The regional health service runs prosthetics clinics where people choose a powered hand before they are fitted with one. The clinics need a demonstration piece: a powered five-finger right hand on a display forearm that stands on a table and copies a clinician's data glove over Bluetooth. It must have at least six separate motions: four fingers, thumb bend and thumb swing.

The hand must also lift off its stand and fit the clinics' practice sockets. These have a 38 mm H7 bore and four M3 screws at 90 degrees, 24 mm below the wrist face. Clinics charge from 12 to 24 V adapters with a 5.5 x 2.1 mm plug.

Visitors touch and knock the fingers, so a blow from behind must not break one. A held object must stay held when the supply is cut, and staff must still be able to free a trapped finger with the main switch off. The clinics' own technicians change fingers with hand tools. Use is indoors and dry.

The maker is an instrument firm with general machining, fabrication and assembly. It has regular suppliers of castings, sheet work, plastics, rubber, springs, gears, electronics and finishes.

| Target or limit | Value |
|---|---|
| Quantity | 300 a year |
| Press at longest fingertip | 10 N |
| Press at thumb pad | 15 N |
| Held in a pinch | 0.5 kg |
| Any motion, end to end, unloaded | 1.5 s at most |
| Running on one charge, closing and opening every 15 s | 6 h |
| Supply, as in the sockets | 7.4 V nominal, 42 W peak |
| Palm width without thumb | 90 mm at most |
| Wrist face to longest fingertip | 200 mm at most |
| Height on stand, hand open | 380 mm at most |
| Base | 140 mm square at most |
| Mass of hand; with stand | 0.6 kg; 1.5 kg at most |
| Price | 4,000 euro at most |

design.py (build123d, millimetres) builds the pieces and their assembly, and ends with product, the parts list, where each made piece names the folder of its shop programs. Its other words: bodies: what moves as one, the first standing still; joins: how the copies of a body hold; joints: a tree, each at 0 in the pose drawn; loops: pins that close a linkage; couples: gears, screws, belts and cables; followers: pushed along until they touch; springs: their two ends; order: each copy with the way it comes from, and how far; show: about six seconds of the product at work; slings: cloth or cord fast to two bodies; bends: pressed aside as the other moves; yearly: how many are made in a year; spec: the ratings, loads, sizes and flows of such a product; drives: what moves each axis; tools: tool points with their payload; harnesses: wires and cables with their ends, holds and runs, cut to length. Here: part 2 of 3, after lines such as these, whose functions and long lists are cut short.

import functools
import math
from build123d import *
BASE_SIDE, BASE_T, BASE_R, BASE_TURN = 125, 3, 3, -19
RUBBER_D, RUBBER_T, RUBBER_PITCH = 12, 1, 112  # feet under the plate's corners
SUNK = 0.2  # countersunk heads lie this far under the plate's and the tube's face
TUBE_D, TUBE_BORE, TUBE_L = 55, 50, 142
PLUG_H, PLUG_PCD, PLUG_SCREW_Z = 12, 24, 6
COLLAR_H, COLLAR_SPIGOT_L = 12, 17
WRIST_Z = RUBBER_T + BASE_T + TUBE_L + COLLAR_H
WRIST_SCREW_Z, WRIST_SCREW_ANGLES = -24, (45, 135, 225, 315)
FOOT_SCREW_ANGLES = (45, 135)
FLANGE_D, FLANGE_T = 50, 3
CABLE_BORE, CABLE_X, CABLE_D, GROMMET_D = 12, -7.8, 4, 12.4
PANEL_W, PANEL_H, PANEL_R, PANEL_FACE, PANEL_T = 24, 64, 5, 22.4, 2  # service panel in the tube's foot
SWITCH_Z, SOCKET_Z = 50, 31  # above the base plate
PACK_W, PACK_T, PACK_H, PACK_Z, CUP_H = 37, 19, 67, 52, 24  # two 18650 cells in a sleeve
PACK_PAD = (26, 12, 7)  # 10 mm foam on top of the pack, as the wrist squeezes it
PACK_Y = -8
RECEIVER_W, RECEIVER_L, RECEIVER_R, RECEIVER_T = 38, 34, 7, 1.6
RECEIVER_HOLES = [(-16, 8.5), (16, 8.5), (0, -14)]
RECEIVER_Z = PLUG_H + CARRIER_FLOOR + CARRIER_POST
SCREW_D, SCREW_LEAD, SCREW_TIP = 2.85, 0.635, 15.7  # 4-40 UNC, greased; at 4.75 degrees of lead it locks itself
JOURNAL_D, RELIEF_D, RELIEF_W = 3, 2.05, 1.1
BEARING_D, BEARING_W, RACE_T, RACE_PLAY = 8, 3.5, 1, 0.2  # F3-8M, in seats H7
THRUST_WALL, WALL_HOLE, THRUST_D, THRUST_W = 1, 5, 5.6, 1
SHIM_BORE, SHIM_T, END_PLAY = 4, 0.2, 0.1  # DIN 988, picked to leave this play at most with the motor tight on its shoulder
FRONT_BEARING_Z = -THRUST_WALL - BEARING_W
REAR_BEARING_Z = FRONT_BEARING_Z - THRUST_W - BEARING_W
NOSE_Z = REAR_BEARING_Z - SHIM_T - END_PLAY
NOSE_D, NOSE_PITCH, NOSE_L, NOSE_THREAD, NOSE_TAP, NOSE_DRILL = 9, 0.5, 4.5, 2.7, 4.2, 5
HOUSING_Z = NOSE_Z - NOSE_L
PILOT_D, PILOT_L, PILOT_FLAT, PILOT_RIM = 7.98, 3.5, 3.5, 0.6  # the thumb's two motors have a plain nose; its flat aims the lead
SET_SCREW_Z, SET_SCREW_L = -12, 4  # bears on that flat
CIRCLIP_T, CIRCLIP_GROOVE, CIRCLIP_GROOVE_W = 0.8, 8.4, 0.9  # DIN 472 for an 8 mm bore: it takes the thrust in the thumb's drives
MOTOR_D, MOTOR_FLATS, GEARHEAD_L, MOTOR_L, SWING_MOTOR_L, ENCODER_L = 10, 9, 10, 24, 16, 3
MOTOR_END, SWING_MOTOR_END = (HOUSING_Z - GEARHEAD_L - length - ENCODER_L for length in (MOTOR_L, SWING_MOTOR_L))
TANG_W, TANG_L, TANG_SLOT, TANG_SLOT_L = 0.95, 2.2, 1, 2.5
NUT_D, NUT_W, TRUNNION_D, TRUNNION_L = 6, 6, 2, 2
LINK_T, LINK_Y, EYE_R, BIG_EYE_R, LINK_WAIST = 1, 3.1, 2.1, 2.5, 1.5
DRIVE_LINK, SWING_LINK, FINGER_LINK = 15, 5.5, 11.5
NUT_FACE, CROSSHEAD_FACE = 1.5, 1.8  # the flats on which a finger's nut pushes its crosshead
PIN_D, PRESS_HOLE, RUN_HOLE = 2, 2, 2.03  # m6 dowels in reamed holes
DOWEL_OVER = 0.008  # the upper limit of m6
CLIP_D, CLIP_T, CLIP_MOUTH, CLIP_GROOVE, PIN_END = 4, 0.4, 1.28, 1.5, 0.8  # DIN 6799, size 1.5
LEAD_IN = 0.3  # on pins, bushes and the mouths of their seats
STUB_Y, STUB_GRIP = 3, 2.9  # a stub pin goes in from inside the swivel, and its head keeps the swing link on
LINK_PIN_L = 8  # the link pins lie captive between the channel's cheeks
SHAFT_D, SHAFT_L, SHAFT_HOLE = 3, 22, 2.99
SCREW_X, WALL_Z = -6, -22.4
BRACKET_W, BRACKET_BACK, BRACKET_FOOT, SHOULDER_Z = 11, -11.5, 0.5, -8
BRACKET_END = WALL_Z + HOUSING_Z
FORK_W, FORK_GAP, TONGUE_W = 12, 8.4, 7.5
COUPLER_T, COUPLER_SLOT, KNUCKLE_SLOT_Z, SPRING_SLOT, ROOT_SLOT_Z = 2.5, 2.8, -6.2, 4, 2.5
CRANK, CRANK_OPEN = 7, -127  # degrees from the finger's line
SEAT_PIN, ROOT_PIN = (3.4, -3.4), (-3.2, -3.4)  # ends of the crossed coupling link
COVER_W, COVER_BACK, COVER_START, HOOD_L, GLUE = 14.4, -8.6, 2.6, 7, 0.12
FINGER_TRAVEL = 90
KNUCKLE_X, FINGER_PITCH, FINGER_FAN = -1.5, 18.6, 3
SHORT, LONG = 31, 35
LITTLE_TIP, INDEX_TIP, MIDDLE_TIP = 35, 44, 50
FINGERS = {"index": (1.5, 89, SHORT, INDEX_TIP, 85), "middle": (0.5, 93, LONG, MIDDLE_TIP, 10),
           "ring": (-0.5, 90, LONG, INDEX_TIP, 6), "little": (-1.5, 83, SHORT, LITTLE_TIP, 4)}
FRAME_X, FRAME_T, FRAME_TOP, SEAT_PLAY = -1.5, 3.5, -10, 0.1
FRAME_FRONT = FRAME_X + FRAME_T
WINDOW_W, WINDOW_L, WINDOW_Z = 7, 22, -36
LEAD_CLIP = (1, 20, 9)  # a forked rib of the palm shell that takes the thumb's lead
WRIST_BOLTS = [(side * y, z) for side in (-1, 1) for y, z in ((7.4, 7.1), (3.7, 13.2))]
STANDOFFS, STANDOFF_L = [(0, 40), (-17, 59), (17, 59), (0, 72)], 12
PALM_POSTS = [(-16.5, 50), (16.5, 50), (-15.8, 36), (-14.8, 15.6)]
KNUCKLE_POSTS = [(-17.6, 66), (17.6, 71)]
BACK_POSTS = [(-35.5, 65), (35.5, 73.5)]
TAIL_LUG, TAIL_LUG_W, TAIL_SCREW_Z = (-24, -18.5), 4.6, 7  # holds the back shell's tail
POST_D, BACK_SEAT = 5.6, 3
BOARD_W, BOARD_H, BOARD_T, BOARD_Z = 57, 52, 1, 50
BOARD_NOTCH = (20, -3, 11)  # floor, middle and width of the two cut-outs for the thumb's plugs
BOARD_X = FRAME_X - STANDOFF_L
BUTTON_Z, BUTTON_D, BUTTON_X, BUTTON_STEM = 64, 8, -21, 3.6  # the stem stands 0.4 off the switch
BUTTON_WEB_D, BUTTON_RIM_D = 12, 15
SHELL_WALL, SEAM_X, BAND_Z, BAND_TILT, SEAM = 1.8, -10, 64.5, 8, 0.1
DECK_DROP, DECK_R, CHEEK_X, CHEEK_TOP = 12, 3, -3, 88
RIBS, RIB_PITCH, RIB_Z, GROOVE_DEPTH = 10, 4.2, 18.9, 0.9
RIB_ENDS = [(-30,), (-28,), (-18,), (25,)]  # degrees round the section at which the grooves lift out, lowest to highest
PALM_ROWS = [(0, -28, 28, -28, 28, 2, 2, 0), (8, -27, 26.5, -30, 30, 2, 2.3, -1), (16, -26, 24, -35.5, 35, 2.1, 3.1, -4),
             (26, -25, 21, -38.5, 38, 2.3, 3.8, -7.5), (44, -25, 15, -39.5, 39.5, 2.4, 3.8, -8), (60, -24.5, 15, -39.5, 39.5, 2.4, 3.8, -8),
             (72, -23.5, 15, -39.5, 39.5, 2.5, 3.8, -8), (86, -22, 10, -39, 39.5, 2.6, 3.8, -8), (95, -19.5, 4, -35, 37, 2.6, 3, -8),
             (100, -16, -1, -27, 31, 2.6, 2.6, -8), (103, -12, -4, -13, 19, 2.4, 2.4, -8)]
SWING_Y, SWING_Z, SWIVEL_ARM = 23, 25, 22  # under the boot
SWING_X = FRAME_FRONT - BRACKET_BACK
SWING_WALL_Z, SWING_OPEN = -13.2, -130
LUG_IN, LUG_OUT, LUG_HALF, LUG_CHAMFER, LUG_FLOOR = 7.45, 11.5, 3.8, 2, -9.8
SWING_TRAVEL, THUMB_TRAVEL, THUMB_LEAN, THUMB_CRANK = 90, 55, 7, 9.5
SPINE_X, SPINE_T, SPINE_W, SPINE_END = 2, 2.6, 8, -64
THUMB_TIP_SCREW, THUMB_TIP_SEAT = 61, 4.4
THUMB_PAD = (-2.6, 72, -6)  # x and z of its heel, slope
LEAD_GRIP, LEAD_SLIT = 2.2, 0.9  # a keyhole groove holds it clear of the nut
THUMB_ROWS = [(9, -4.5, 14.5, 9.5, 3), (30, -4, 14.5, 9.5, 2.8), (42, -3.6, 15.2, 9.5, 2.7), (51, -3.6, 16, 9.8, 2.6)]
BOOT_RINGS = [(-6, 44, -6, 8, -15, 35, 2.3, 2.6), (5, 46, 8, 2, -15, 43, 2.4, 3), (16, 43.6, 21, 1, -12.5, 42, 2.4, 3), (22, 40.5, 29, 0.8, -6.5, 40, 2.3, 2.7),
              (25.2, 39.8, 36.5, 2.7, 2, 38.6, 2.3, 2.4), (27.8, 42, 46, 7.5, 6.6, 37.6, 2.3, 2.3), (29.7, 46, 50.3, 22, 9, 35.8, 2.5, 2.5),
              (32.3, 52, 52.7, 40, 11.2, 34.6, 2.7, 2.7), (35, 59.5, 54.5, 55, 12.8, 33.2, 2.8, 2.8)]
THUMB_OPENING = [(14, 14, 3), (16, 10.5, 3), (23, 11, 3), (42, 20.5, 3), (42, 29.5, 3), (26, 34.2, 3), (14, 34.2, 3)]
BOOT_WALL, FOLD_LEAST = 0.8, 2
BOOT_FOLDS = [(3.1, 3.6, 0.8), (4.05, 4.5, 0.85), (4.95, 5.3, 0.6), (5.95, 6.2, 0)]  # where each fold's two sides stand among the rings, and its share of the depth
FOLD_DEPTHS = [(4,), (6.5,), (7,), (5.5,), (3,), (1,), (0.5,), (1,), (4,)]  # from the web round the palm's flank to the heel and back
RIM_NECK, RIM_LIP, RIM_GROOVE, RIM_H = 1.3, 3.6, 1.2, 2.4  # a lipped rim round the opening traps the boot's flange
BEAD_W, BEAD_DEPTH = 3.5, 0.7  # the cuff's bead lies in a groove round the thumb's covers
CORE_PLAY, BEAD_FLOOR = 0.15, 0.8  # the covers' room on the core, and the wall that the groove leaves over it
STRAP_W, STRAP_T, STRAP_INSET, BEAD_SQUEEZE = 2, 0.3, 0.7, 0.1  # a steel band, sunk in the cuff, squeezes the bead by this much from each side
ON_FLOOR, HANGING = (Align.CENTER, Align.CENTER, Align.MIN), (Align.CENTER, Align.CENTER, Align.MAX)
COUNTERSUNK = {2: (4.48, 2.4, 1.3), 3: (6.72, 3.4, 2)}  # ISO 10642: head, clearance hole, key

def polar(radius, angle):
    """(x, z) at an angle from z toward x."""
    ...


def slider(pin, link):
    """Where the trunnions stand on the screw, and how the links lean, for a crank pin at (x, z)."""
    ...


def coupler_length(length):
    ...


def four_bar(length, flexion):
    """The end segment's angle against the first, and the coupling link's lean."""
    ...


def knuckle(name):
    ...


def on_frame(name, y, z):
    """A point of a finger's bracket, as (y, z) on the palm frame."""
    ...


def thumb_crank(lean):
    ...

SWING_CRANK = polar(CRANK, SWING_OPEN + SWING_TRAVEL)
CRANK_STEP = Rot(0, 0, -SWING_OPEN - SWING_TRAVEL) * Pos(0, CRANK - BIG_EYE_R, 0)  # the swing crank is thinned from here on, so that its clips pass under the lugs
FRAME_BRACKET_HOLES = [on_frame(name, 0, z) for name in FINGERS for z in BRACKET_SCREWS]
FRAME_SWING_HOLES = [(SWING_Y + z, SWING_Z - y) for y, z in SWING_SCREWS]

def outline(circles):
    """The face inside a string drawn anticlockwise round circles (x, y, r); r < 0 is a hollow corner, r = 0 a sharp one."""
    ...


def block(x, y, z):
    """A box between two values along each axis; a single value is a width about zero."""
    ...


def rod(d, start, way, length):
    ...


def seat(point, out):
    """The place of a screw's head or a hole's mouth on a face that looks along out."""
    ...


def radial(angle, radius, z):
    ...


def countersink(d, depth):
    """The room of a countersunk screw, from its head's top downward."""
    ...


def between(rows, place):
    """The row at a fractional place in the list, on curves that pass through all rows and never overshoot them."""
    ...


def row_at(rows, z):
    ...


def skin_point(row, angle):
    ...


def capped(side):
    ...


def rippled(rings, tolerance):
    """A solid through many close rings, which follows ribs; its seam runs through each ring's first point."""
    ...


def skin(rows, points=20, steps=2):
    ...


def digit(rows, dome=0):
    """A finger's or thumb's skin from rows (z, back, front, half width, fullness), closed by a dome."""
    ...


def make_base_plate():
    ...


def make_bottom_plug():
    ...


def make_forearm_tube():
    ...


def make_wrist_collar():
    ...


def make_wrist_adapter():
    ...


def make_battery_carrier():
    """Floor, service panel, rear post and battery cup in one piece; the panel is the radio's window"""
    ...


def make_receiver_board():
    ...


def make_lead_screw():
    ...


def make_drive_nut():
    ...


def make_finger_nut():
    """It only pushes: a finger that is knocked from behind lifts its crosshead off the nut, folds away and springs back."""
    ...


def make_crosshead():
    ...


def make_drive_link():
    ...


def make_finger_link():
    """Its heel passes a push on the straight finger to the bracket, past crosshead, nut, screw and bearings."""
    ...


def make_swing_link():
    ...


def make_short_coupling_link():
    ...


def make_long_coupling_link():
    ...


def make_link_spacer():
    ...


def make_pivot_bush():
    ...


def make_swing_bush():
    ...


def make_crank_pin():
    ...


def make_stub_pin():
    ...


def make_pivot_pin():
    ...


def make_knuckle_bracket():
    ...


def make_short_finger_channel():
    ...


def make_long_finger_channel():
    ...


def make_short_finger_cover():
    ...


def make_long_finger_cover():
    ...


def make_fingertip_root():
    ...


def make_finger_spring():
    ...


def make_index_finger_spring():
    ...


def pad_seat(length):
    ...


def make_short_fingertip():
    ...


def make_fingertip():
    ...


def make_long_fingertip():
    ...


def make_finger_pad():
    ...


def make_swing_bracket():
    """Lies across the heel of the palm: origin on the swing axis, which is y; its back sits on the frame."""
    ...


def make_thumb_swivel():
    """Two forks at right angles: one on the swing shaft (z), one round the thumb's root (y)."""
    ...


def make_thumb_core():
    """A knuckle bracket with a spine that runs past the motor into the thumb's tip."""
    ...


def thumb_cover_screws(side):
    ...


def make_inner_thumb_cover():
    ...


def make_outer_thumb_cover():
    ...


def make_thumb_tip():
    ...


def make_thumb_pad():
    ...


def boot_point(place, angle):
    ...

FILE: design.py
def boot_ring(place):
    """The plane of a ring, looking toward the cuff."""
    web_x, web_z, heel_x, heel_z, *_ = between(BOOT_RINGS, place)
    return Plane((web_x, SWING_Y, web_z), x_dir=(0, 1, 0), z_dir=(web_z - heel_z, 0, heel_x - web_x))


def boot_normals(place, angle):
    """Outward from the wall: in the ring's plane, and square to the wall."""
    around = boot_point(place, angle + 1) - boot_point(place, angle - 1)
    return [around.cross(along).normalized() for along in (boot_ring(place).z_dir, boot_point(place + 0.01, angle) - boot_point(place, angle))]


def fold_corners(down, up, share, angle, offset):
    """Lip and floor of a fold's one side, then floor and lip of the other."""
    depth = FOLD_LEAST + share * between(FOLD_DEPTHS, (len(FOLD_DEPTHS) - 1) * (angle - 180) / 360)[0]
    floor, corners = boot_point(up, angle) + boot_normals(up, angle)[0] * (offset - depth), []
    for place, sense in ((down, 1), (up, -1)):
        (out, square), flank = boot_normals(place, angle), boot_ring(place).offset(sense * offset)
        lip = boot_point(place, angle) + (flank.z_dir * sense + out * (1 - sense * flank.z_dir.dot(square)) / out.dot(square)) * offset
        foot = floor.project_to_plane(flank)
        corners += [lip, foot][::sense]
    return corners


@functools.cache
def boot_skin(side):
    """The boot's outside (1), or the room inside its wall (-1): a loft round profiles that run from the palm to the cuff."""
    offset, last, profiles = side * BOOT_WALL / 2, len(BOOT_RINGS) - 1, []
    for angle in range(180, 540, 15):
        plain = {k / 2: boot_point(k / 2, angle) + boot_normals(k / 2, angle)[0 < k < 2 * last] * offset for k in range(2 * last + 1)}
        poles = [point for place, point in plain.items() if place < BOOT_FOLDS[0][0]]
        poles += [corner for fold in BOOT_FOLDS for corner in fold_corners(*fold, angle, offset)]
        poles += [point for place, point in plain.items() if place > BOOT_FOLDS[-1][1] + 0.2]
        spans = len(poles) - 2
        profiles.append(Wire([Edge.make_bspline(poles, [0, 0, *range(spans + 1), spans, spans], 2)]))
    return capped(Shell.make_loft([*profiles, profiles[0]]).face())


def thumb_waist(depth):
    """The thumb at a depth under its skin, in the hand's coordinates."""
    return HAND.inverse() * THUMB * digit([(z, a + depth, b - depth, half - depth, n) for z, a, b, half, n in THUMB_ROWS])


def cuff_band(depth, play=0.0):
    """Groove and bead run out over the two inner corners of the thumb's core."""
    x, y, wall = -SPINE_X - CORE_PLAY, BRACKET_W / 2, BEAD_FLOOR + BEAD_DEPTH - depth
    floor = HAND.inverse() * THUMB * Solid.extrude(outline([(x, y, wall), (x, -y, wall), (0, -y - wall, 0), (0, y + wall, 0)]), (0, 0, -SPINE_END))
    return boot_ring(len(BOOT_RINGS) - 1) * block(60, 60, (-BEAD_W - play, 2 * SEAM)) - thumb_waist(depth) - floor


def cuff_ring(outside, inside):
    """A ring as wide as the band, between two depths under the cuff's outside."""
    last = len(BOOT_RINGS) - 1
    plane, wires = boot_ring(last).offset(-STRAP_INSET - STRAP_W / 2), []
    for depth in (outside, inside):
        points = []
        for angle in range(180, 540, 15):
            rim, below = (boot_point(place, angle) + boot_normals(place, angle)[0] * (BOOT_WALL / 2 - depth) for place in (last, last - 0.2))
            points.append(Axis(rim, below - rim).intersect(plane) - plane.z_dir * STRAP_W / 2)
        wires.append(Wire([Edge.make_spline(points, periodic=True)]))
    return Solid.extrude(Face(wires[0], wires[1:]), plane.z_dir * STRAP_W)


def thumb_opening(margin=0.0):
    """The palm shell's opening under the boot, with a margin all round."""
    face = Plane.YZ.offset(SWING_X - FORK_W / 2 - 1 - margin) * outline([(y, z, r + margin) for y, z, r in THUMB_OPENING])
    return Solid.extrude(face, (30, 0, 0))


@functools.cache
def boot_room():
    """The boot's inside, which leaves its flange and its bead standing."""
    return boot_skin(-1) - (palm_skin(-RIM_GROOVE) - thumb_opening(RIM_NECK)) - cuff_band(BEAD_DEPTH + BEAD_SQUEEZE)


def make_thumb_boot():
    """Swung out and bent back in full, the thumb takes 0.94 of the wall's unfolded length at most, so the folds only open. That costs the swing about 0.04 N m."""
    with BuildPart() as boot:
        add(boot_skin(1))
        add(palm_skin(), mode=Mode.SUBTRACT)
        add(boot_room(), mode=Mode.SUBTRACT)
        add(cuff_ring(-1, STRAP_T), mode=Mode.SUBTRACT)
    return boot.part


# ---------------------------------------------------------------- palm
def make_palm_frame():
    r = 2
    corners = {(name, side): (*on_frame(name, side * (BRACKET_W / 2 - r), FRAME_TOP - r), r) for name in FINGERS for side in (-1, 1)}
    hollows = {name: (*on_frame(name, math.copysign(BRACKET_W / 2, -row[0]), FRAME_TOP + 3.5), -3.5) for name, row in FINGERS.items()}
    with BuildPart() as frame:
        with BuildSketch(Plane.YZ.offset(FRAME_X)):
            add(outline([(-11, FLANGE_T + 2.2, r), (11, FLANGE_T + 2.2, r), (16.5, 8.5, -3.5), (25, 16, 4), corners["index", 1], hollows["index"], corners["middle", 1],
                         corners["middle", -1], hollows["ring"], corners["ring", -1], hollows["little"], corners["little", -1], (-23.5, 28, 4), (-17.5, 16, 4), (-16.5, 8.5, -3.5)]))
            for name, (place, *_) in FINGERS.items():
                with Locations(on_frame(name, 0, WINDOW_Z)):
                    SlotOverall(WINDOW_L, WINDOW_W, rotation=90 - place * FINGER_FAN, mode=Mode.SUBTRACT)
            with Locations(*STANDOFFS):
                Circle(2 / 2, mode=Mode.SUBTRACT)
            with Locations(*PALM_POSTS, *KNUCKLE_POSTS):
                Circle(2.4 / 2, mode=Mode.SUBTRACT)
        extrude(amount=FRAME_T)
        for name, (place, *_) in FINGERS.items():  # shallow seats aim the fingers; the outer two are open to the edge
            half = (BRACKET_W + SEAT_PLAY) / 2
            across = (-half - 6 * (place < -1), half + 6 * (place > 1))
            end = BRACKET_END - 0.5
            bed = outline([(across[0] + 2.2, end, 2.2), (across[1] - 2.2, end, 2.2), (across[1], 0, 0), (across[0], 0, 0)])
            add(knuckle(name) * Solid.extrude(Plane.YZ.offset(BRACKET_FOOT) * bed, (-2, 0, 0)), mode=Mode.SUBTRACT)
        with Locations(*BRACKET_SCREW_SEATS, *SWING_SCREW_SEATS):
            add(countersink(2, FRAME_T), mode=Mode.SUBTRACT)
        with Locations(*WRIST_BOLT_SEATS):
            add(countersink(3, FRAME_T), mode=Mode.SUBTRACT)
    return frame.part


@functools.cache
def palm_skin(wall=0):
    """The hand's body from wrist to knuckles, or the room inside its wall, which is open at the wrist."""
    rows = [(z - wall * (z == 0 or z > CHEEK_TOP), x0 + wall, x1 - wall, y0 + wall, y1 - wall, *rest) for z, x0, x1, y0, y1, *rest in PALM_ROWS]
    return skin(rows, points=36)


def ribbed_skin():
    """The palm's skin with its grooves, which start at the seam, round the little finger's edge and fade out on the palm."""
    step, rings = RIB_PITCH / 6, []
    for z in (k * step for k in range(round(BAND_Z / step))):
        row, rib = row_at(PALM_ROWS, z), (z - RIB_Z) / RIB_PITCH
        groove = GROOVE_DEPTH * math.cos(math.pi * rib) ** 6 * (-0.5 < rib < RIBS - 0.5)
        last = between(RIB_ENDS, min(max(rib / (RIBS - 1), 0), 1) * (len(RIB_ENDS) - 1))[0]
        climb = math.tan(math.radians(BAND_TILT)) * z / (RIB_Z + RIBS * RIB_PITCH)  # the upper ribs follow the line of the knuckles
        ring = []
        for angle in range(-180, 180, 8):
            local = row_at(PALM_ROWS, z + climb * (skin_point(row, angle).Y - row[3]))
            out = (skin_point(local, angle + 1) - skin_point(local, angle - 1)).cross(Vector(0, 0, 1)).normalized()
            point = skin_point(local, angle) - out * groove * min(max((last - angle) / 16, 0), 1) * (angle > -140)
            ring.append(Vector(point.X, point.Y, z + climb * (point.Y - row[3])))
        rings.append(ring)
    return rippled(rings, 0.02)


def shell_posts(to_frame, to_back):
    """Posts that stand on the frame, bosses for the back shell's screws, and the holes for their inserts."""
    feet = [((FRAME_FRONT, y, z), 30) for y, z in to_frame] + [((SEAM_X, y, z), 6) for y, z in to_back]
    posts = [rod(POST_D, foot, (1, 0, 0), length) for foot, length in feet]
    posts += [block((SEAM_X, SEAM_X + 6), (y, y * 1.3), (z - 2, z + 2)) for y, z in to_back]
    return posts, [rod(3, foot, (1, 0, 0), 4.5) for foot, _ in feet]


def back_zone(gap=0.0):
    """Where the back shell lies: behind the seam, and down to the wrist by a narrow tail."""
    side = [(14.5 + gap, -1, 0), (19.5, 4.5, gap - 5), (26, 22.6, 13 + gap), (50, 30, 0), (50, 120, 0)]
    return Solid.extrude(Plane.YZ.offset(SEAM_X) * outline(side + [(-y, z, r) for y, z, r in reversed(side)]), (-30, 0, 0))


def above_band(gap):
    return Pos(0, 0, BAND_Z) * Rot(BAND_TILT, 0, 0) * block(100, 120, (gap, 80))


def make_palm_shell():
    posts, holes = shell_posts(PALM_POSTS, [])
    posts.append(Pos(LEAD_CLIP) * block(3, (-2.5, 14), 4.6).cut(rod(LEAD_GRIP, (-2, 0, 0), (1, 0, 0), 4), block(4, (-3, 0), LEAD_GRIP - 0.7)))
    with BuildPart() as shell:
        add(ribbed_skin())
        add((palm_skin(-RIM_H) & thumb_opening(RIM_LIP)) - (palm_skin(-RIM_GROOVE) - thumb_opening(RIM_NECK)))
        add(block(100, 110, (SEAM, 100)).cut(above_band(-SEAM), back_zone(2 * SEAM)), mode=Mode.INTERSECT)
        add(palm_skin(SHELL_WALL).cut(*posts), mode=Mode.SUBTRACT)
        add(holes, mode=Mode.SUBTRACT)
        add(thumb_opening(), mode=Mode.SUBTRACT)
    return shell.part


def deck(drop):
    """All that lies above the stepped ledge on which the palm ends, under the folded fingers."""
    little, ring, middle, index = (FINGERS[name][1] - drop for name in ("little", "ring", "middle", "index"))
    top = min(ring, middle, index)
    edge, r = 2 * FINGER_PITCH, 4
    profile = outline([(-60, little, 0), (-FINGER_PITCH - 3, little + 3, 3), (r - FINGER_PITCH + 2, top - r, -r), (edge - r, top - r, -r), (60, top - 12, 0),
                       (60, 120, 0), (-60, 120, 0)])
    return Solid.extrude(Plane.YZ.offset(CHEEK_X) * profile, (40, 0, 0))


def make_knuckle_cover():
    posts, holes = shell_posts(KNUCKLE_POSTS, BACK_POSTS)
    ledge = deck(DECK_DROP + SHELL_WALL) & block((FRAME_FRONT + 0.3, 40), 100, 300)
    with BuildPart() as cover:
        add(palm_skin())
        add(deck(DECK_DROP), mode=Mode.SUBTRACT)
        fillet([edge for edge in cover.edges(Select.LAST).filter_by(GeomType.BSPLINE) if edge.center().X > CHEEK_X + 1], DECK_R)
        add(above_band(SEAM), mode=Mode.INTERSECT)
        with BuildSketch(Plane.XZ):
            add(outline([(SEAM_X, 0, 0), (30, 0, 0), (30, CHEEK_TOP - 8, 0), (CHEEK_X + 1, CHEEK_TOP - 8, 0), (CHEEK_X - 4, CHEEK_TOP - 3, 3), (SEAM_X, CHEEK_TOP + 2, 0)]))
        extrude(amount=50, both=True, mode=Mode.INTERSECT)
        add(palm_skin(SHELL_WALL).cut(ledge).cut(*posts), mode=Mode.SUBTRACT)
        add(holes, mode=Mode.SUBTRACT)
    return cover.part


def make_back_shell():
    bosses = [rod(POST_D, (SEAM_X + 1, y, z), (-1, 0, 0), 20) for y, z in BACK_POSTS]
    bosses += [rod(BUTTON_RIM_D + 1, (BUTTON_X, 0, BUTTON_Z), (-1, 0, 0), 10), rod(POST_D + 1, (TAIL_LUG[0], 0, TAIL_SCREW_Z), (-1, 0, 0), 10)]
    with BuildPart() as shell:
        add(palm_skin())
        add(back_zone() & block(100, 110, (SEAM, 110)), mode=Mode.INTERSECT)
        add(palm_skin(SHELL_WALL).cut(*bosses), mode=Mode.SUBTRACT)
        for name in FINGERS:  # scallops behind the knuckles
            with BuildSketch(Plane(knuckle(name))):
                RectangleRounded(20, COVER_W + 1.6, 3)
            extrude(amount=25, mode=Mode.SUBTRACT)
        for y, z in BACK_POSTS:
            add(rod(2.4, (SEAM_X, y, z), (-1, 0, 0), BACK_SEAT), mode=Mode.SUBTRACT)
            add(rod(4.2, (SEAM_X - BACK_SEAT, y, z), (-1, 0, 0), 20), mode=Mode.SUBTRACT)
        add(TAIL_SCREW_SEAT * countersink(2, 4), mode=Mode.SUBTRACT)
        for d, depth in ((BUTTON_D + 0.4, 10), (BUTTON_WEB_D, 0.5)):
            add(rod(d, (BUTTON_X, 0, BUTTON_Z), (-1, 0, 0), depth), mode=Mode.SUBTRACT)
    return shell.part


def make_release_button():
    """A rubber key over the board's switch that opens the hand"""
    r, rim = BUTTON_D / 2, BUTTON_RIM_D / 2
    with BuildPart() as button:
        with BuildSketch(Plane.XZ):
            Polygon((0, -BUTTON_STEM), (1.2, -BUTTON_STEM), (1.6, -0.8), (rim, -0.8), (rim, 0), (r - 0.2, 0), (r - 0.4, 3.2), (r - 1, 3.7), (0, 3.7), align=None)
        revolve(axis=Axis.Z)
    return button.part


def main_board_outline():
    (floor, middle, width), x, y, r = BOARD_NOTCH, BOARD_W / 2, BOARD_H / 2, 1
    low, high = middle - width / 2, middle + width / 2
    side = [(x - r, r - y, r), (x - r, low - r, r), (floor + r, low + r, -r), (floor + r, high - r, -r), (x - r, high + r, r), (x - 8, y - 8, 8)]
    return outline(side + [(-a, b, c) for a, b, c in reversed(side)])


def make_main_board():
    with BuildPart() as board:
        with BuildSketch():
            add(main_board_outline())
            with Locations(*BOARD_HOLES):
                Circle(2.2 / 2, mode=Mode.SUBTRACT)
        extrude(amount=BOARD_T)
    return board.part


# ---------------------------------------------------------------- bought parts
def motor_case(end, *nose):
    """Nose, planetary gearhead, coreless motor and encoder cap, in the drive's coordinates."""
    r, bore, gears, motor = MOTOR_D / 2, JOURNAL_D / 2 + 0.02, HOUSING_Z - GEARHEAD_L, end + ENCODER_L
    with BuildPart() as case:
        with BuildSketch(Plane.XZ):
            Polygon((0, end), (r - 0.8, end), (r - 0.3, end + 0.5), (r - 0.3, motor), (r, motor), (r, gears - 0.3), (r - 0.3, gears),
                    (r, gears + 0.3), (r, HOUSING_Z), *nose, (bore, nose[-1][1]), (bore, HOUSING_Z - 3), (0, HOUSING_Z - 3), align=None)
        revolve(axis=Axis.Z)
    return case.part


def make_gearmotor():
    """A finger's motor is screwed in by its spanner flats; its lead leaves on the axis, so it may stop at any angle."""
    pilot, thread_end = BEARING_D / 2 - 0.1, HOUSING_Z + NOSE_THREAD
    with BuildPart() as case:
        add(motor_case(MOTOR_END, (NOSE_D / 2, HOUSING_Z), (NOSE_D / 2, thread_end), (pilot, thread_end), (pilot, NOSE_Z)))
        add([block(MOTOR_D, (side * MOTOR_FLATS / 2, side * MOTOR_D), (HOUSING_Z - 4, HOUSING_Z - 1)) for side in (-1, 1)], mode=Mode.SUBTRACT)
    return case.part


def make_thumb_gearmotor(end):
    """It is pushed in; the rim ahead of the flat stands behind the set screw's tip."""
    r, tip = PILOT_D / 2, HOUSING_Z + PILOT_L
    with BuildPart() as case:
        add(motor_case(end, (r, HOUSING_Z), (r, tip - 0.2), (r - 0.2, tip)))
        add(block((PILOT_FLAT, MOTOR_D), MOTOR_D, (HOUSING_Z, tip - PILOT_RIM)), mode=Mode.SUBTRACT)
    return case.part


def make_gearmotor_shaft():
    start = HOUSING_Z - 3
    with BuildPart() as shaft:
        add(rod(JOURNAL_D, (0, 0, start), (0, 0, 1), REAR_BEARING_Z + TANG_L - start))
        add([block((side * TANG_W / 2, side * JOURNAL_D), 2 * JOURNAL_D, (NOSE_Z - 0.2, 0)) for side in (-1, 1)], mode=Mode.SUBTRACT)
        chamfer(shaft.edges().filter_by(Axis.Y).group_by(Axis.Z)[-1], LEAD_IN)
    return shaft.part


def ring(bore, outside, width):
    with BuildPart() as part:
        Cylinder(outside / 2, abs(width), align=ON_FLOOR if width > 0 else HANGING)
        Hole(bore / 2)
    return part.part


def make_pin_clip():
    """DIN 6799; its mouth looks along x."""
    with BuildPart() as clip:
        with BuildSketch():
            Circle(CLIP_D / 2)
            Circle(CLIP_GROOVE / 2, mode=Mode.SUBTRACT)
            Rectangle(CLIP_D, CLIP_MOUTH, align=(Align.MIN, Align.CENTER), mode=Mode.SUBTRACT)
            with Locations((-0.25, -0.75), (-0.25, 0.75)):
                Circle(0.5, mode=Mode.SUBTRACT)
        extrude(amount=CLIP_T)
    return clip.part


def make_circlip():
    """DIN 472, as it sits in its groove."""
    r = CIRCLIP_GROOVE / 2
    with BuildPart() as circlip:
        with BuildSketch():
            Circle(r)
            Circle(r - 1.1, mode=Mode.SUBTRACT)
            Rectangle(r, 2.4, align=(Align.MIN, Align.CENTER), mode=Mode.SUBTRACT)
            with Locations((2.6, -1.4), (2.6, 1.4)):
                Circle(1)
                Circle(1 / 2, mode=Mode.SUBTRACT)
        extrude(amount=-CIRCLIP_T)
    return circlip.part


def make_set_screw():
    """ISO 4026, M2."""
    with BuildPart() as screw:
        Cylinder(2 / 2, SET_SCREW_L, align=HANGING)
        chamfer(screw.edges().filter_by(GeomType.CIRCLE).sort_by(Axis.Z)[0], 0.25)
        with BuildSketch():
            RegularPolygon(0.9 / 2, 6, major_radius=False)
        extrude(amount=-1.5, mode=Mode.SUBTRACT)
    return screw.part


def make_boot_band():
    """A stepless band without an ear; drawn tight, it hooks into itself."""
    with BuildPart() as band:
        add(cuff_ring(BEAD_SQUEEZE, BEAD_SQUEEZE + STRAP_T))
    return band.part


def make_dowel(d, length):
    with BuildPart() as dowel:
        Cylinder(d / 2, length, align=ON_FLOOR)
        chamfer(dowel.edges().filter_by(GeomType.CIRCLE), d / 10)
    return dowel.part


def make_countersunk_screw(d, length):
    head, _, key = COUNTERSUNK[d]
    with BuildPart() as screw:
        with BuildSketch(Plane.XZ):
            Polygon((0, -length), (0.4 * d, -length), (d / 2, d / 10 - length), (d / 2, (d - head) / 2), (head / 2, 0), (0, 0), align=None)
        revolve(axis=Axis.Z)
        with BuildSketch():
            RegularPolygon(key / 2, 6, major_radius=False)
        extrude(amount=-0.44 * d, mode=Mode.SUBTRACT)
    return screw.part


def make_cap_screw(length):
    """ISO 4762, M2."""
    with BuildPart() as screw:
        Cylinder(3.8 / 2, 2, align=ON_FLOOR)
        Cylinder(2 / 2, length, align=HANGING)
        ends = screw.edges().filter_by(GeomType.CIRCLE).sort_by(Axis.Z)
        chamfer([ends[0], ends[-1]], 0.2)
        with BuildSketch(Plane.XY.offset(2)):
            RegularPolygon(1.5 / 2, 6, major_radius=False)
        extrude(amount=-1.1, mode=Mode.SUBTRACT)
    return screw.part


def make_standoff():
    with BuildPart() as standoff:
        with BuildSketch():
            RegularPolygon(3.5 / 2, 6, major_radius=False)
        extrude(amount=STANDOFF_L)
        Cylinder(2 / 2, 3, align=HANGING)
        with Locations((0, 0, STANDOFF_L)):
            Hole(2 / 2, 6.5)
    return standoff.part


def make_battery_pack():
    with BuildPart() as pack:
        with BuildSketch():
            SlotOverall(PACK_W, PACK_T)
        extrude(amount=PACK_H)
        chamfer(pack.edges().filter_by(Plane.XY), 0.8)
    return pack.part


def make_power_switch():
    with BuildPart() as switch:
        Box(19, 12.7, 11, align=HANGING)
        Box(21, 15, 2, align=ON_FLOOR)
        with BuildSketch(Plane.XZ):
            Polygon((-8.3, 2), (8.3, 2), (8.3, 5.1), (-8.3, 3.1), align=None)
        extrude(amount=5, both=True)
        with Locations((-3.5, 0, -11), (3.5, 0, -11)):
            Box(0.8, 4.8, 6.1, align=HANGING)
    return switch.part


def make_charge_socket():
    with BuildPart() as socket:
        Cylinder(10 / 2, 2, align=ON_FLOOR)
        Cylinder(8 / 2, 8, align=HANGING)
        Cylinder(6.5 / 2, 13, align=HANGING)
        with BuildSketch(Plane.XY.offset(2)):
            Circle(5.6 / 2)
            Circle(2 / 2, mode=Mode.SUBTRACT)
        extrude(amount=-10, mode=Mode.SUBTRACT)
    return socket.part


def make_socket_nut():
    with BuildPart() as nut:
        with BuildSketch():
            RegularPolygon(10 / 2, 6, major_radius=False)
            Circle(8 / 2, mode=Mode.SUBTRACT)
        extrude(amount=2)
    return nut.part


# ---------------------------------------------------------------- places
TUBE_SCREWS = [*(radial(a, TUBE_D / 2 - SUNK, TUBE_L + COLLAR_H + WRIST_SCREW_Z) for a in WRIST_SCREW_ANGLES),
               *(radial(a, TUBE_D / 2 - SUNK, PLUG_SCREW_Z) for a in FOOT_SCREW_ANGLES)]
BRACKET_SCREW_SEATS = [seat((FRAME_FRONT, y, z), (1, 0, 0)) for y, z in FRAME_BRACKET_HOLES]
SWING_SCREW_SEATS = [seat((FRAME_X, y, z), (-1, 0, 0)) for y, z in FRAME_SWING_HOLES]
WRIST_BOLT_SEATS = [seat((FRAME_X, y, z), (-1, 0, 0)) for y, z in WRIST_BOLTS]
THUMB_PAD_SEAT = Pos(THUMB_PAD[0], 0, THUMB_PAD[1]) * Rot(0, THUMB_PAD[2], 180) * Rot(0, 90, 0)
THUMB_TIP_SCREW_SEAT = seat((-THUMB_TIP_SEAT, 0, THUMB_TIP_SCREW), (-1, 0, 0))
TAIL_SCREW_SEAT = seat((TAIL_LUG[0] - BACK_SEAT, 0, TAIL_SCREW_Z), (-1, 0, 0))
BOARD_HOLES = [(-y, z - BOARD_Z) for y, z in STANDOFFS]

BASE, FOOT, HAND = Pos(0, 0, RUBBER_T) * Rot(0, 0, BASE_TURN), Pos(0, 0, RUBBER_T + BASE_T), Pos(0, 0, WRIST_Z)
MAIN_BOARD = HAND * Plane((BOARD_X, 0, BOARD_Z), x_dir=(0, -1, 0), z_dir=(-1, 0, 0)).location
PANEL = FOOT * Plane((0, PANEL_FACE, 0), x_dir=(0, 0, 1), z_dir=(0, 1, 0)).location
KNUCKLE = {name: HAND * knuckle(name) for name in FINGERS}
PROXIMAL, DISTAL, COUPLER, CURL = {}, {}, {}, {}
for finger, (_, _, first, _, posed) in FINGERS.items():
    CURL[finger], tilt = four_bar(first, posed)
    PROXIMAL[finger] = KNUCKLE[finger] * Rot(0, posed, 0)
    DISTAL[finger] = PROXIMAL[finger] * Pos(0, 0, first) * Rot(0, CURL[finger], 0)
    COUPLER[finger] = KNUCKLE[finger] * Pos(SEAT_PIN[0], 0, SEAT_PIN[1]) * Rot(0, tilt, 0)
SPRINGS = {name: (PROXIMAL[name] * Rot(180, 0, 0), PROXIMAL[name] * Pos(0, 0, row[2])) for name, row in FINGERS.items()}
SWIVEL = HAND * Pos(SWING_X, SWING_Y, SWING_Z)
THUMB = SWIVEL * Pos(SWIVEL_ARM, 0, 0) * Rot(0, THUMB_LEAN, 0)

# Each drive: its housing's place, the crank pin in it as posed, the length of its links
HOUSING = {**KNUCKLE, "thumb bend": THUMB * Rot(0, 180, 0), "thumb swing": SWIVEL * Rot(-90, 0, 0)}
CRANKS = {**{name: (polar(CRANK, CRANK_OPEN + row[4]), FINGER_LINK) for name, row in FINGERS.items()},
          "thumb bend": (thumb_crank(THUMB_LEAN), DRIVE_LINK), "thumb swing": (SWING_CRANK, SWING_LINK)}
DRIVE, TRUNNIONS, NUT, LINKS, CRANK_PIN = {}, {}, {}, {}, {}
for axis_name, (crank_pin, link_length) in CRANKS.items():
    trunnion_z, tilt = slider(crank_pin, link_length)
    DRIVE[axis_name] = HOUSING[axis_name] * Pos(SCREW_X, 0, SWING_WALL_Z if link_length == SWING_LINK else WALL_Z)
    TRUNNIONS[axis_name] = HOUSING[axis_name] * Pos(SCREW_X, 0, trunnion_z)
    NUT[axis_name] = TRUNNIONS[axis_name] * Pos(0, 0, -NUT_FACE - CROSSHEAD_FACE if axis_name in FINGERS else 0)
    LINKS[axis_name] = TRUNNIONS[axis_name] * Rot(0, tilt, 0)
    CRANK_PIN[axis_name] = HOUSING[axis_name] * Pos(crank_pin[0], 0, crank_pin[1])
DIGITS, THUMB_AXES = [*FINGERS, "thumb bend"], ["thumb bend", "thumb swing"]

BEARINGS = [place * seat((0, 0, z), (0, 0, side)) for place in DRIVE.values() for z, side in ((-THRUST_WALL, -1), (REAR_BEARING_Z, 1))]
PIVOTS = [*(HOUSING[name] for name in DIGITS), *DISTAL.values()]


def sideways(place, y, side):
    """At y on a pivot's axis, with z pointing to that side."""
    return place * Pos(0, y, 0) * Rot(-90 * side, 0, 0)


def link_pair(name):
    return [sideways(LINKS[name], y, -1) for y in (-LINK_Y, LINK_Y + LINK_T)]


def clip_places():
    """On the crank pins, the pivot pins and the stub pins."""
    through_pins = [*(CRANK_PIN[name] for name in DIGITS), *PIVOTS]
    stubs = SWIVEL * CRANK_STEP * Pos(0, BIG_EYE_R, 0) * Rot(0, 0, -90)
    return [*(sideways(place, FORK_W / 2, 1) for place in through_pins), *(stubs * Rot(turn, 0, 0) * Pos(0, 0, STUB_Y + STUB_GRIP) for turn in (0, 180))]


def fingers_with(column, size):
    return [name for name, row in FINGERS.items() if row[column] == size]


def copies(piece, places):
    return [place * piece for place in places]


if __name__ == "__main__":
    assembly = Compound(children=[
        BASE * make_base_plate(),  # Base plate-1
        *copies(Cone(0.42 * RUBBER_D, RUBBER_D / 2, RUBBER_T, align=HANGING), [BASE * p for p in GridLocations(RUBBER_PITCH, RUBBER_PITCH, 2, 2)]),  # Rubber foot
        FOOT * make_bottom_plug(),  # Bottom plug-1
        FOOT * make_forearm_tube(),  # Forearm tube-1
        FOOT * make_battery_carrier(),  # Battery carrier-1
        FOOT * Pos(0, 0, RECEIVER_Z) * make_receiver_board(),  # Receiver board-1
        FOOT * Pos(0, PACK_Y, PACK_Z) * make_battery_pack(),  # Battery pack-1
        FOOT * Pos(0, PACK_Y - 2, PACK_Z + PACK_H) * Box(*PACK_PAD, align=ON_FLOOR),  # Battery pad-1
        PANEL * Pos(SWITCH_Z, 0, 0) * make_power_switch(),  # Power switch-1
        PANEL * Pos(SOCKET_Z, 0, 0) * make_charge_socket(),  # Charge socket-1
        PANEL * Pos(SOCKET_Z, 0, -PANEL_T - 2) * make_socket_nut(),  # Socket nut-1
        HAND * make_wrist_collar(),  # Wrist collar-1
        HAND * make_wrist_adapter(),  # Wrist adapter-1
        HAND * Pos(CABLE_X, 0, -FLANGE_T) * ring(CABLE_D, GROMMET_D, 2 * FLANGE_T),  # Cable grommet-1
        HAND * make_palm_frame(),  # Palm frame-1
        HAND * make_palm_shell(),  # Palm shell-1
        HAND * make_knuckle_cover(),  # Knuckle cover-1
        HAND * make_back_shell(),  # Back shell-1
        HAND * seat((BUTTON_X, 0, BUTTON_Z), (-1, 0, 0)) * make_release_button(),  # Release button-1
        MAIN_BOARD * make_main_board(),  # Main board-1
        *copies(make_knuckle_bracket(), KNUCKLE.values()),  # Knuckle bracket
        *copies(make_gearmotor(), [DRIVE[name] for name in FINGERS]),  # Gearmotor
        *copies(make_gearmotor_shaft(), [DRIVE[name] for name in FINGERS]),  # Gearmotor shaft
        DRIVE["thumb bend"] * make_thumb_gearmotor(MOTOR_END),  # Bend gearmotor-1
        DRIVE["thumb bend"] * make_gearmotor_shaft(),  # Bend gearmotor shaft-1
        DRIVE["thumb swing"] * make_thumb_gearmotor(SWING_MOTOR_END),  # Swing gearmotor-1
        DRIVE["thumb swing"] * make_gearmotor_shaft(),  # Swing gearmotor shaft-1
        *copies(make_lead_screw(), DRIVE.values()),  # Lead screw
        *copies(ring(JOURNAL_D, BEARING_D - RACE_PLAY, BEARING_W - RACE_T), [p * Pos(0, 0, RACE_T) for p in BEARINGS]),  # Thrust bearing shaft race
        *copies(ring(JOURNAL_D + RACE_PLAY, BEARING_D, RACE_T), BEARINGS),  # Thrust bearing housing race
        *copies(ring(SHIM_BORE, BEARING_D, SHIM_T), [p * Pos(0, 0, NOSE_Z) for p in DRIVE.values()]),  # Bearing shim
        *copies(make_circlip(), [DRIVE[name] * Pos(0, 0, NOSE_Z) * Rot(0, 0, 180) for name in THUMB_AXES]),  # Bearing circlip
        *copies(make_set_screw(), [DRIVE[name] * seat((PILOT_FLAT + SET_SCREW_L, 0, SET_SCREW_Z), (1, 0, 0)) for name in THUMB_AXES]),  # Motor set screw, thread lock
        *copies(make_finger_nut(), [NUT[name] for name in FINGERS]),  # Finger nut
        *copies(make_crosshead(), [TRUNNIONS[name] for name in FINGERS]),  # Crosshead
        *copies(make_finger_link(), [p for name in FINGERS for p in link_pair(name)]),  # Finger link
        *copies(make_drive_nut(), [NUT[name] for name in THUMB_AXES]),  # Drive nut
        *copies(make_drive_link(), link_pair("thumb bend")),  # Drive link
        *copies(make_swing_link(), link_pair("thumb swing")),  # Swing link
        *copies(make_link_spacer(), [sideways(CRANK_PIN[name], 0, 1) for name in DIGITS]),  # Link spacer
        *copies(make_crank_pin(), [sideways(CRANK_PIN[name], -FORK_W / 2, -1) for name in DIGITS]),  # Crank pin
        *copies(make_pivot_bush(), [sideways(p, side * TONGUE_W / 2, side) for p in PIVOTS for side in (-1, 1)]),  # Pivot bush
        *copies(make_pivot_pin(), [sideways(p, -FORK_W / 2, -1) for p in PIVOTS]),  # Pivot pin
        *copies(make_dowel(PIN_D + DOWEL_OVER, LINK_PIN_L), [sideways(COUPLER[name] * Pos(0, 0, z), -LINK_PIN_L / 2, 1) for name, row in FINGERS.items() for z in (0, coupler_length(row[2]))]),  # Link pin
        *copies(make_short_coupling_link(), [sideways(COUPLER[name], COUPLER_T / 2, -1) for name in fingers_with(2, SHORT)]),  # Short coupling link
        *copies(make_long_coupling_link(), [sideways(COUPLER[name], COUPLER_T / 2, -1) for name in fingers_with(2, LONG)]),  # Long coupling link
        *copies(make_short_finger_channel(), [PROXIMAL[name] for name in fingers_with(2, SHORT)]),  # Short finger channel
        *copies(make_long_finger_channel(), [PROXIMAL[name] for name in fingers_with(2, LONG)]),  # Long finger channel
        *copies(make_short_finger_cover(), [PROXIMAL[name] for name in fingers_with(2, SHORT)]),  # Short finger cover
        *copies(make_long_finger_cover(), [PROXIMAL[name] for name in fingers_with(2, LONG)]),  # Long finger cover
        *copies(make_fingertip_root(), DISTAL.values()),  # Fingertip root
        *copies(make_index_finger_spring(), SPRINGS["index"]),  # Index finger spring
        *copies(make_finger_spring(), [p for name in FINGERS if name != "index" for p in SPRINGS[name]]),  # Finger spring
        *copies(make_short_fingertip(), [DISTAL[name] for name in fingers_with(3, LITTLE_TIP)]),  # Short fingertip
        *copies(make_fingertip(), [DISTAL[name] for name in fingers_with(3, INDEX_TIP)]),  # Fingertip
        *copies(make_long_fingertip(), [DISTAL[name] for name in fingers_with(3, MIDDLE_TIP)]),  # Long fingertip
        *copies(make_finger_pad(), [DISTAL[name] * pad_seat(row[3]) for name, row in FINGERS.items()]),  # Finger pad
        HOUSING["thumb swing"] * make_swing_bracket(),  # Swing bracket-1
        *copies(make_swing_bush(), [sideways(HOUSING["thumb swing"], side * LUG_IN, -side) for side in (-1, 1)]),  # Swing bush
        SWIVEL * make_thumb_swivel(),  # Thumb swivel-1
        SWIVEL * Pos(0, 0, -SHAFT_L / 2) * make_dowel(SHAFT_D, SHAFT_L),  # Swing shaft-1
        *copies(make_stub_pin(), [sideways(CRANK_PIN["thumb swing"], side * STUB_Y, -side) for side in (-1, 1)]),  # Stub pin
        *copies(make_pin_clip(), clip_places()),  # Pin clip
        HOUSING["thumb bend"] * make_thumb_core(),  # Thumb core-1
        THUMB * make_inner_thumb_cover(),  # Inner thumb cover-1
        THUMB * make_outer_thumb_cover(),  # Outer thumb cover-1
        THUMB * make_thumb_tip(),  # Thumb tip-1
        THUMB * THUMB_PAD_SEAT * make_thumb_pad(),  # Thumb pad-1
        HAND * make_thumb_boot(),  # Thumb boot-1
        HAND * make_boot_band(),  # Boot band-1
        *copies(make_standoff(), [HAND * seat((FRAME_X, y, z), (-1, 0, 0)) for y, z in STANDOFFS]),  # Board standoff
        *copies(ring(2, 3, -3), [HAND * seat((x, y, z), (-1, 0, 0)) for x, posts in ((FRAME_FRONT, PALM_POSTS + KNUCKLE_POSTS), (SEAM_X, BACK_POSTS)) for y, z in posts]),  # Insert
        *copies(make_countersunk_screw(3, 8), [BASE * Rot(0, 0, 90 * k) * seat((PLUG_PCD / 2, 0, SUNK), (0, 0, -1)) for k in range(4)]),  # Base screw
        *copies(make_countersunk_screw(3, 12), [FOOT * p for p in TUBE_SCREWS[:4]]),  # Wrist screw
        *copies(make_countersunk_screw(3, 8), [FOOT * p for p in TUBE_SCREWS[4:]]),  # Foot screw
        *copies(make_countersunk_screw(3, 8), [HAND * p for p in WRIST_BOLT_SEATS]),  # Frame screw, thread lock
        *copies(make_countersunk_screw(2, 6), [HAND * p for p in BRACKET_SCREW_SEATS]),  # Bracket screw, thread lock
        *copies(make_countersunk_screw(2, 8), [HAND * p for p in SWING_SCREW_SEATS]),  # Swing bracket screw, thread lock
        *copies(make_countersunk_screw(2, 6), [THUMB * p for side in (-1, 1) for p in thumb_cover_screws(side)]),  # Thumb cover screw
        HAND * TAIL_SCREW_SEAT * make_countersunk_screw(2, 8),  # Tail screw-1
        THUMB * THUMB_TIP_SCREW_SEAT * make_countersunk_screw(2, 5),  # Thumb tip screw-1
        *copies(make_cap_screw(6), [HAND * seat((FRAME_X, y, z), (-1, 0, 0)) for y, z in PALM_POSTS + KNUCKLE_POSTS]),  # Palm screw
        *copies(make_cap_screw(6), [HAND * seat((SEAM_X - BACK_SEAT, y, z), (-1, 0, 0)) for y, z in BACK_POSTS]),  # Back screw
        *copies(make_cap_screw(6), [MAIN_BOARD * Pos(x, y, BOARD_T) for x, y in BOARD_HOLES]),  # Board screw
        *copies(make_cap_screw(12), [FOOT * Pos(x, y, RECEIVER_Z + RECEIVER_T) for x, y in RECEIVER_HOLES]),  # Receiver screw
    ])


# ---------------------------------------------------------------- product
GOLD, PALE_GOLD, SILVER = "#c9c391", "#d9d8cc", "#d5d8db"
GEARMOTOR, BEND_GEARMOTOR, SWING_GEARMOTOR = (
    f"coreless DC gear motor 10 mm 7.4 V {watts} W, 19000 rpm, geared 24:1, with magnetic encoder and suppression capacitor, {nose} nose"
    for watts, nose in ((3, "threaded"), (3, "plain"), (1.2, "plain")))
UP, DOWN, PALMWARD, BACKWARD = [0, 0, 1], [0, 0, -1], [1, 0, 0], [-1, 0, 0]
POSED = [row[4] for row in FINGERS.values()]
MIDDLE_PAD = DISTAL["middle"] * pad_seat(MIDDLE_TIP)
NUMBER = {name: k + 1 for k, name in enumerate(HOUSING)}
MOTORS = {**{name: (f"Gearmotor-{NUMBER[name]}", f"Gearmotor shaft-{NUMBER[name]}") for name in FINGERS},
          "thumb bend": ("Bend gearmotor-1", "Bend gearmotor shaft-1"), "thumb swing": ("Swing gearmotor-1", "Swing gearmotor shaft-1")}


def at(place, *point):
    return list((place * Pos(*point)).position)


def way(place, *direction):
    return list(Vector(at(place, *direction)) - place.position)


def named(piece, *numbers):
    return [f"{piece}-{k}" for k in numbers]


def every(piece, count):
    return named(piece, *range(1, count + 1))


def pair(piece, k):
    return named(piece, 2 * k - 1, 2 * k)


def sized(name, piece):
    """The copy of a piece that comes in the first segment's two lengths."""
    length = FINGERS[name][2]
    return f"{'Short' if length == SHORT else 'Long'} {piece}-{fingers_with(2, length).index(name) + 1}"


def tip_of(name):
    length = FINGERS[name][3]
    piece = {LITTLE_TIP: "Short fingertip", INDEX_TIP: "Fingertip", MIDDLE_TIP: "Long fingertip"}[length]
    return f"{piece}-{fingers_with(3, length).index(name) + 1}"


def thread(d, start, end, male=False, pitch=None):
    return {"male": male, "d": d, "pitch": pitch or {2: 0.4, 3: 0.5}[d], "from": list(start), "to": list(end)}


def made(material, finish, *names, **more):
    return {name: {"folder": name.lower().replace(" ", "_"), "material": material, "finish": finish, **more} for name in names}


MOTOR_NOSE = [thread(NOSE_D, (0, 0, HOUSING_Z), (0, 0, HOUSING_Z + NOSE_THREAD), True, NOSE_PITCH)]
pieces = {
    **made("stainless steel 304", "stainless steel", "Base plate"),
    **made("stainless spring steel 301", "stainless steel", "Finger link", "Drive link", "Swing link", "Short coupling link", "Long coupling link"),
    **made("aluminium 6061-T6", "aluminium", "Forearm tube", "Wrist adapter"),
    **made("free-cutting steel 11SMnPb30", "zinc steel", "Bottom plug"),
    **made("aluminium 6061-T6", "#b4b4a8 anodised aluminium", "Wrist collar"),
    **made("aluminium 7075-T6", "aluminium", "Palm frame", "Short finger channel", "Long finger channel", "Fingertip root", "Thumb swivel"),
    **made("aluminium 7075-T6", "#6d7275 anodised aluminium", "Knuckle bracket", "Swing bracket", "Thumb core"),
    **made("stainless steel 420", "stainless steel", "Pivot pin", "Crank pin", "Stub pin"),
    **made("spring steel", "zinc steel", "Finger spring", "Index finger spring", flexible=True),  # wire EN 10270-1 DH, stress-relieved after coiling, plated and baked
    **made("stainless steel 303", "stainless steel", "Lead screw", threads=[thread(SCREW_D, (0, 0, SCREW_TIP), (0, 0, RELIEF_W - THRUST_WALL), True, SCREW_LEAD)]),
    **made("phosphor bronze", "bronze", "Drive nut", threads=[thread(SCREW_D, (0, 0, NUT_D / 2), (0, 0, -NUT_D / 2), pitch=SCREW_LEAD)]),
    **made("phosphor bronze", "bronze", "Finger nut", threads=[thread(SCREW_D, (0, 0, NUT_FACE), (0, 0, -NUT_D / 2), pitch=SCREW_LEAD)]),
    **made("phosphor bronze", "bronze", "Crosshead", "Pivot bush", "Swing bush", "Link spacer"),
    **made("PA12", GOLD + " metallic paint", "Palm shell", "Short finger cover", "Long finger cover", "Short fingertip", "Fingertip", "Long fingertip", "Thumb tip"),
    **made("PA12", PALE_GOLD + " metallic paint", "Back shell", "Knuckle cover"),
    **made("PA12", SILVER + " metallic paint", "Inner thumb cover", "Outer thumb cover"),
    **made("PA12", "light grey plastic", "Battery carrier"),
    **made("rubber", GOLD + " rubber", "Finger pad", "Thumb pad"),  # Shore A 40
    **made("silicone", GOLD + " rubber", "Thumb boot"),  # Shore A 20
    **made("rubber", PALE_GOLD + " rubber", "Release button"),
    **made("FR4", "green", "Main board", "Receiver board"),
    "Gearmotor": {"bought": GEARMOTOR, "finish": "nickel", "material": "steel", "grams": 19, "threads": MOTOR_NOSE},
    "Gearmotor shaft": {"bought": GEARMOTOR, "finish": "steel", "material": "steel"},
    "Bend gearmotor": {"bought": BEND_GEARMOTOR, "finish": "nickel", "material": "steel", "grams": 19},
    "Bend gearmotor shaft": {"bought": BEND_GEARMOTOR, "finish": "steel", "material": "steel"},
    "Swing gearmotor": {"bought": SWING_GEARMOTOR, "finish": "nickel", "material": "steel", "grams": 14},
    "Swing gearmotor shaft": {"bought": SWING_GEARMOTOR, "finish": "steel", "material": "steel"},
    **{name: {"bought": "thrust ball bearing F3-8M, 3 x 8 x 3.5, grooved races, 590 N static", "finish": "steel", "material": "steel"}
       for name in ("Thrust bearing shaft race", "Thrust bearing housing race")},
    "Bearing shim": {"bought": "shim ring DIN 988 4 x 8 x 0.2", "finish": "steel", "material": "steel"},
    "Bearing circlip": {"bought": "internal circlip DIN 472 8 x 0.8", "finish": "blackened steel", "material": "spring steel", "flexible": True},
    "Motor set screw, thread lock": {"bought": f"ISO4026 M2x{SET_SCREW_L}"},
    "Pin clip": {"bought": f"DIN6799 {CLIP_GROOVE}", "finish": "stainless steel"},
    "Boot band": {"bought": "stepless low-profile boot clamp, band 2 x 0.3, stainless, painted", "finish": GOLD + " paint", "material": "stainless steel 304", "flexible": True},
    "Link pin": {"bought": f"hardened dowel pin ISO 8734 {PIN_D} m6 x {LINK_PIN_L}", "finish": "steel", "material": "bearing steel 100Cr6"},
    "Rubber foot": {"bought": f"FOOT {RUBBER_D}x{RUBBER_T}"},
    "Swing shaft": {"bought": f"ISO2338 {SHAFT_D}x{SHAFT_L}"},
    "Insert": {"bought": "INSERT M2x3"},
    "Board standoff": {"bought": "hexagon spacer M2 x 12, male and female", "finish": "brass", "material": "brass", "grams": 1,
                       "threads": [thread(2, (0, 0, 0), (0, 0, -3), True), thread(2, (0, 0, STANDOFF_L), (0, 0, STANDOFF_L - 6))]},
    "Battery pack": {"bought": "lithium-ion battery 2S1P 18650, 7.4 V 2.6 Ah, 8 A, with protection board and thermistor", "finish": "blue plastic", "grams": 98},
    "Battery pad": {"bought": "self-adhesive foam pad 26 x 12 x 10", "finish": "black rubber", "material": "foam", "grams": 0.3},
    "Cable grommet": {"bought": "slit silicone grommet 12.4 x 6, bore 4", "finish": "black rubber", "material": "silicone", "grams": 0.7},
    "Power switch": {"bought": "SWITCH rocker"},
    "Charge socket": {"bought": "JACK 5.5x2.1"},
    "Socket nut": {"bought": "panel nut M8x1, 10 across flats", "finish": "nickel", "material": "brass", "grams": 0.6, "threads": [thread(8, (0, 0, 0), (0, 0, 2), pitch=1)]},
    **{name: {"bought": "ISO10642 M3x8", "finish": "stainless steel"} for name in ("Base screw", "Foot screw", "Frame screw, thread lock")},
    "Wrist screw": {"bought": "ISO10642 M3x12", "finish": "stainless steel"},
    **{name: {"bought": "ISO10642 M2x6"} for name in ("Bracket screw, thread lock", "Thumb cover screw")},
    **{name: {"bought": "ISO10642 M2x8", "finish": "stainless steel"} for name in ("Swing bracket screw, thread lock", "Tail screw")},
    "Thumb tip screw": {"bought": "ISO10642 M2x5", "finish": "stainless steel"},
    **{name: {"bought": "ISO4762 M2x6", "finish": "stainless steel"} for name in ("Palm screw", "Back screw", "Board screw")},
    "Receiver screw": {"bought": "ISO4762 M2x12"},
}
bodies, joints, followers, loops, couples, drives, springs, order = {"palm": []}, [], [], [], [], [], [], []
CLIP = {pin: f"Pin clip-{k}" for k, pin in enumerate([*every("Crank pin", len(DIGITS)), *every("Pivot pin", len(PIVOTS)), *every("Stub pin", 2)], 1)}
joins = [["Battery pad-1", "Battery pack-1", "glue"], ["Power switch-1", "Battery carrier-1", "snap"],
         ["Release button-1", "Back shell-1", "glue"], ["Thumb pad-1", "Thumb tip-1", "glue"], ["Cable grommet-1", "Wrist adapter-1", "press"],
         *(["Thumb boot-1", copy, "snap"] for copy in ("Palm shell-1", "Inner thumb cover-1", "Outer thumb cover-1")),
         ["Boot band-1", "Thumb boot-1", "clamp"], *([clip, pin, "snap"] for pin, clip in CLIP.items()),
         *([foot, "Base plate-1", "glue"] for foot in every("Rubber foot", 4))]


def hinge(name, on, moves, place, **more):
    joints.append({"name": name, "type": "hinge", "on": on, "moves": moves, "at": at(place, 0, 0, 0), "axis": way(place, 0, 1, 0), **more})


def close_loop(first_body, second_body, place):
    loops.append({"between": [first_body, second_body], "at": at(place, 0, 0, 0), "axis": way(place, 0, 1, 0)})


def press(host, *guests):
    joins.extend([guest, host, "press"] for guest in guests)


def clips(pins):
    return [CLIP[pin] for pin in pins]


def put(what, direction, travel):
    return {"put": what if isinstance(what, list) else [what], "from": direction, "travel": travel}


def from_both_sides(two, place, travel):
    return [put(copy, way(place, 0, side, 0), travel) for copy, side in zip(two, (-1, 1))]


def screw_drive(name, housing, on, crank_body, nut, links, rated, peak, speed):
    """Enters one drive's bodies, joints and ratings, and gives the steps that build it into its housing.

    At 1 A the motor gives 3.6 mN m; through 24:1 at 80% and the greased screw at 32% (friction 0.15) that is 218 N at the nut, and its continuous 2 mN m give 121 N.
    The swing's shorter motor has 2 mN m at 0.55 A, and 0.9 without end. Torques are net of 7% lost at the pins, speeds are without load.
    The thumb's torques hold over its whole travel, the fingers' from 3 to 75 degrees; the longest finger presses with 10.5 N straight and 11 N folded, net of its springs.
    At rest the screw holds the load. Thread, thrust bearings, nut guide and pins are greased with PTFE grease.
    """
    k, place = NUMBER[name], HOUSING[name]
    screw, shim, (motor, shaft) = f"Lead screw-{k}", f"Bearing shim-{k}", MOTORS[name]
    inner, outer, ahead, behind = pair("Thrust bearing shaft race", k), pair("Thrust bearing housing race", k), way(place, 0, 0, 1), way(place, 0, 0, -1)
    bodies[on] += [housing, motor, shim, *outer]
    bodies.update({f"{name} screw": [screw, shaft, *inner], f"{name} nut": [nut], f"{name} links": links})
    joints.append({"name": f"{name} screw", "type": "hinge", "on": on, "moves": f"{name} screw", "at": at(DRIVE[name], 0, 0, FRONT_BEARING_Z), "axis": ahead})
    joints.append({"name": f"{name} nut", "type": "slide", "on": on, "moves": f"{name} nut", "at": at(NUT[name], 0, 0, 0), "axis": ahead})
    barrel, carrier = (f"Crosshead-{k}", f"{name} crosshead") if name in FINGERS else (nut, f"{name} nut")
    hinge(f"{name} links", carrier, f"{name} links", TRUNNIONS[name])
    close_loop(f"{name} links", crank_body, CRANK_PIN[name])
    couples.append({"follows": f"{name} screw", "drive": f"{name} nut", "ratio": -360 / SCREW_LEAD, "between": [screw, nut]})
    drives.append({"joint": name, "by": [motor, shaft], "rated": rated, "peak": peak, "speed": speed})
    press(screw, *inner)
    for link in links[:2]:
        press(link, *links[2:])
    order.append({"group": f"{name} spindle", "steps": [{"put": [screw]}, put([inner[0], outer[0]], ahead, 22), put([inner[1], outer[1]], behind, 6)]})
    order.append({"group": f"{name} pusher", "steps": [{"put": [links[0]]}, *(put(copy, way(place, 0, 1, 0), 5) for copy in (barrel, *links[2:], links[1]))]})
    steps = [put(f"@{name} spindle", behind, 32), put(shim, behind, 8)]
    if name in FINGERS:  # the gearhead is tightened on its shoulder to 1 N m, with thread lock; the screw's reaction is 0.07 N m
        return [*steps, put([motor, shaft], behind, 10)]
    circlip, set_screw = (f"{piece}-{THUMB_AXES.index(name) + 1}" for piece in ("Bearing circlip", "Motor set screw, thread lock"))
    bodies[on] += [circlip, set_screw]
    joins.append([circlip, housing, "snap"])
    return [*steps, put(circlip, behind, 8), put([motor, shaft], behind, 10), put(set_screw, way(place, 1, 0, 0), 8)]


def fold_away(name):
    """With the nut drawn back, a finger folds over its whole travel against its springs alone, until its pad lies on the palm."""
    k, (straight, folded) = NUMBER[name], (slider(polar(CRANK, CRANK_OPEN + angle), FINGER_LINK)[0] for angle in (0, FINGER_TRAVEL))
    bodies[f"{name} crosshead"] = [f"Crosshead-{k}"]
    joints.append({"name": f"{name} fold", "type": "slide", "on": f"{name} nut", "moves": f"{name} crosshead", "at": at(TRUNNIONS[name], 0, 0, 0),
                   "axis": way(KNUCKLE[name], 0, 0, 1), "range": [0, folded - straight]})
    followers.append({"joint": f"{name} fold", "between": [f"Crosshead-{k}", f"Finger nut-{k}"], "toward": -1})
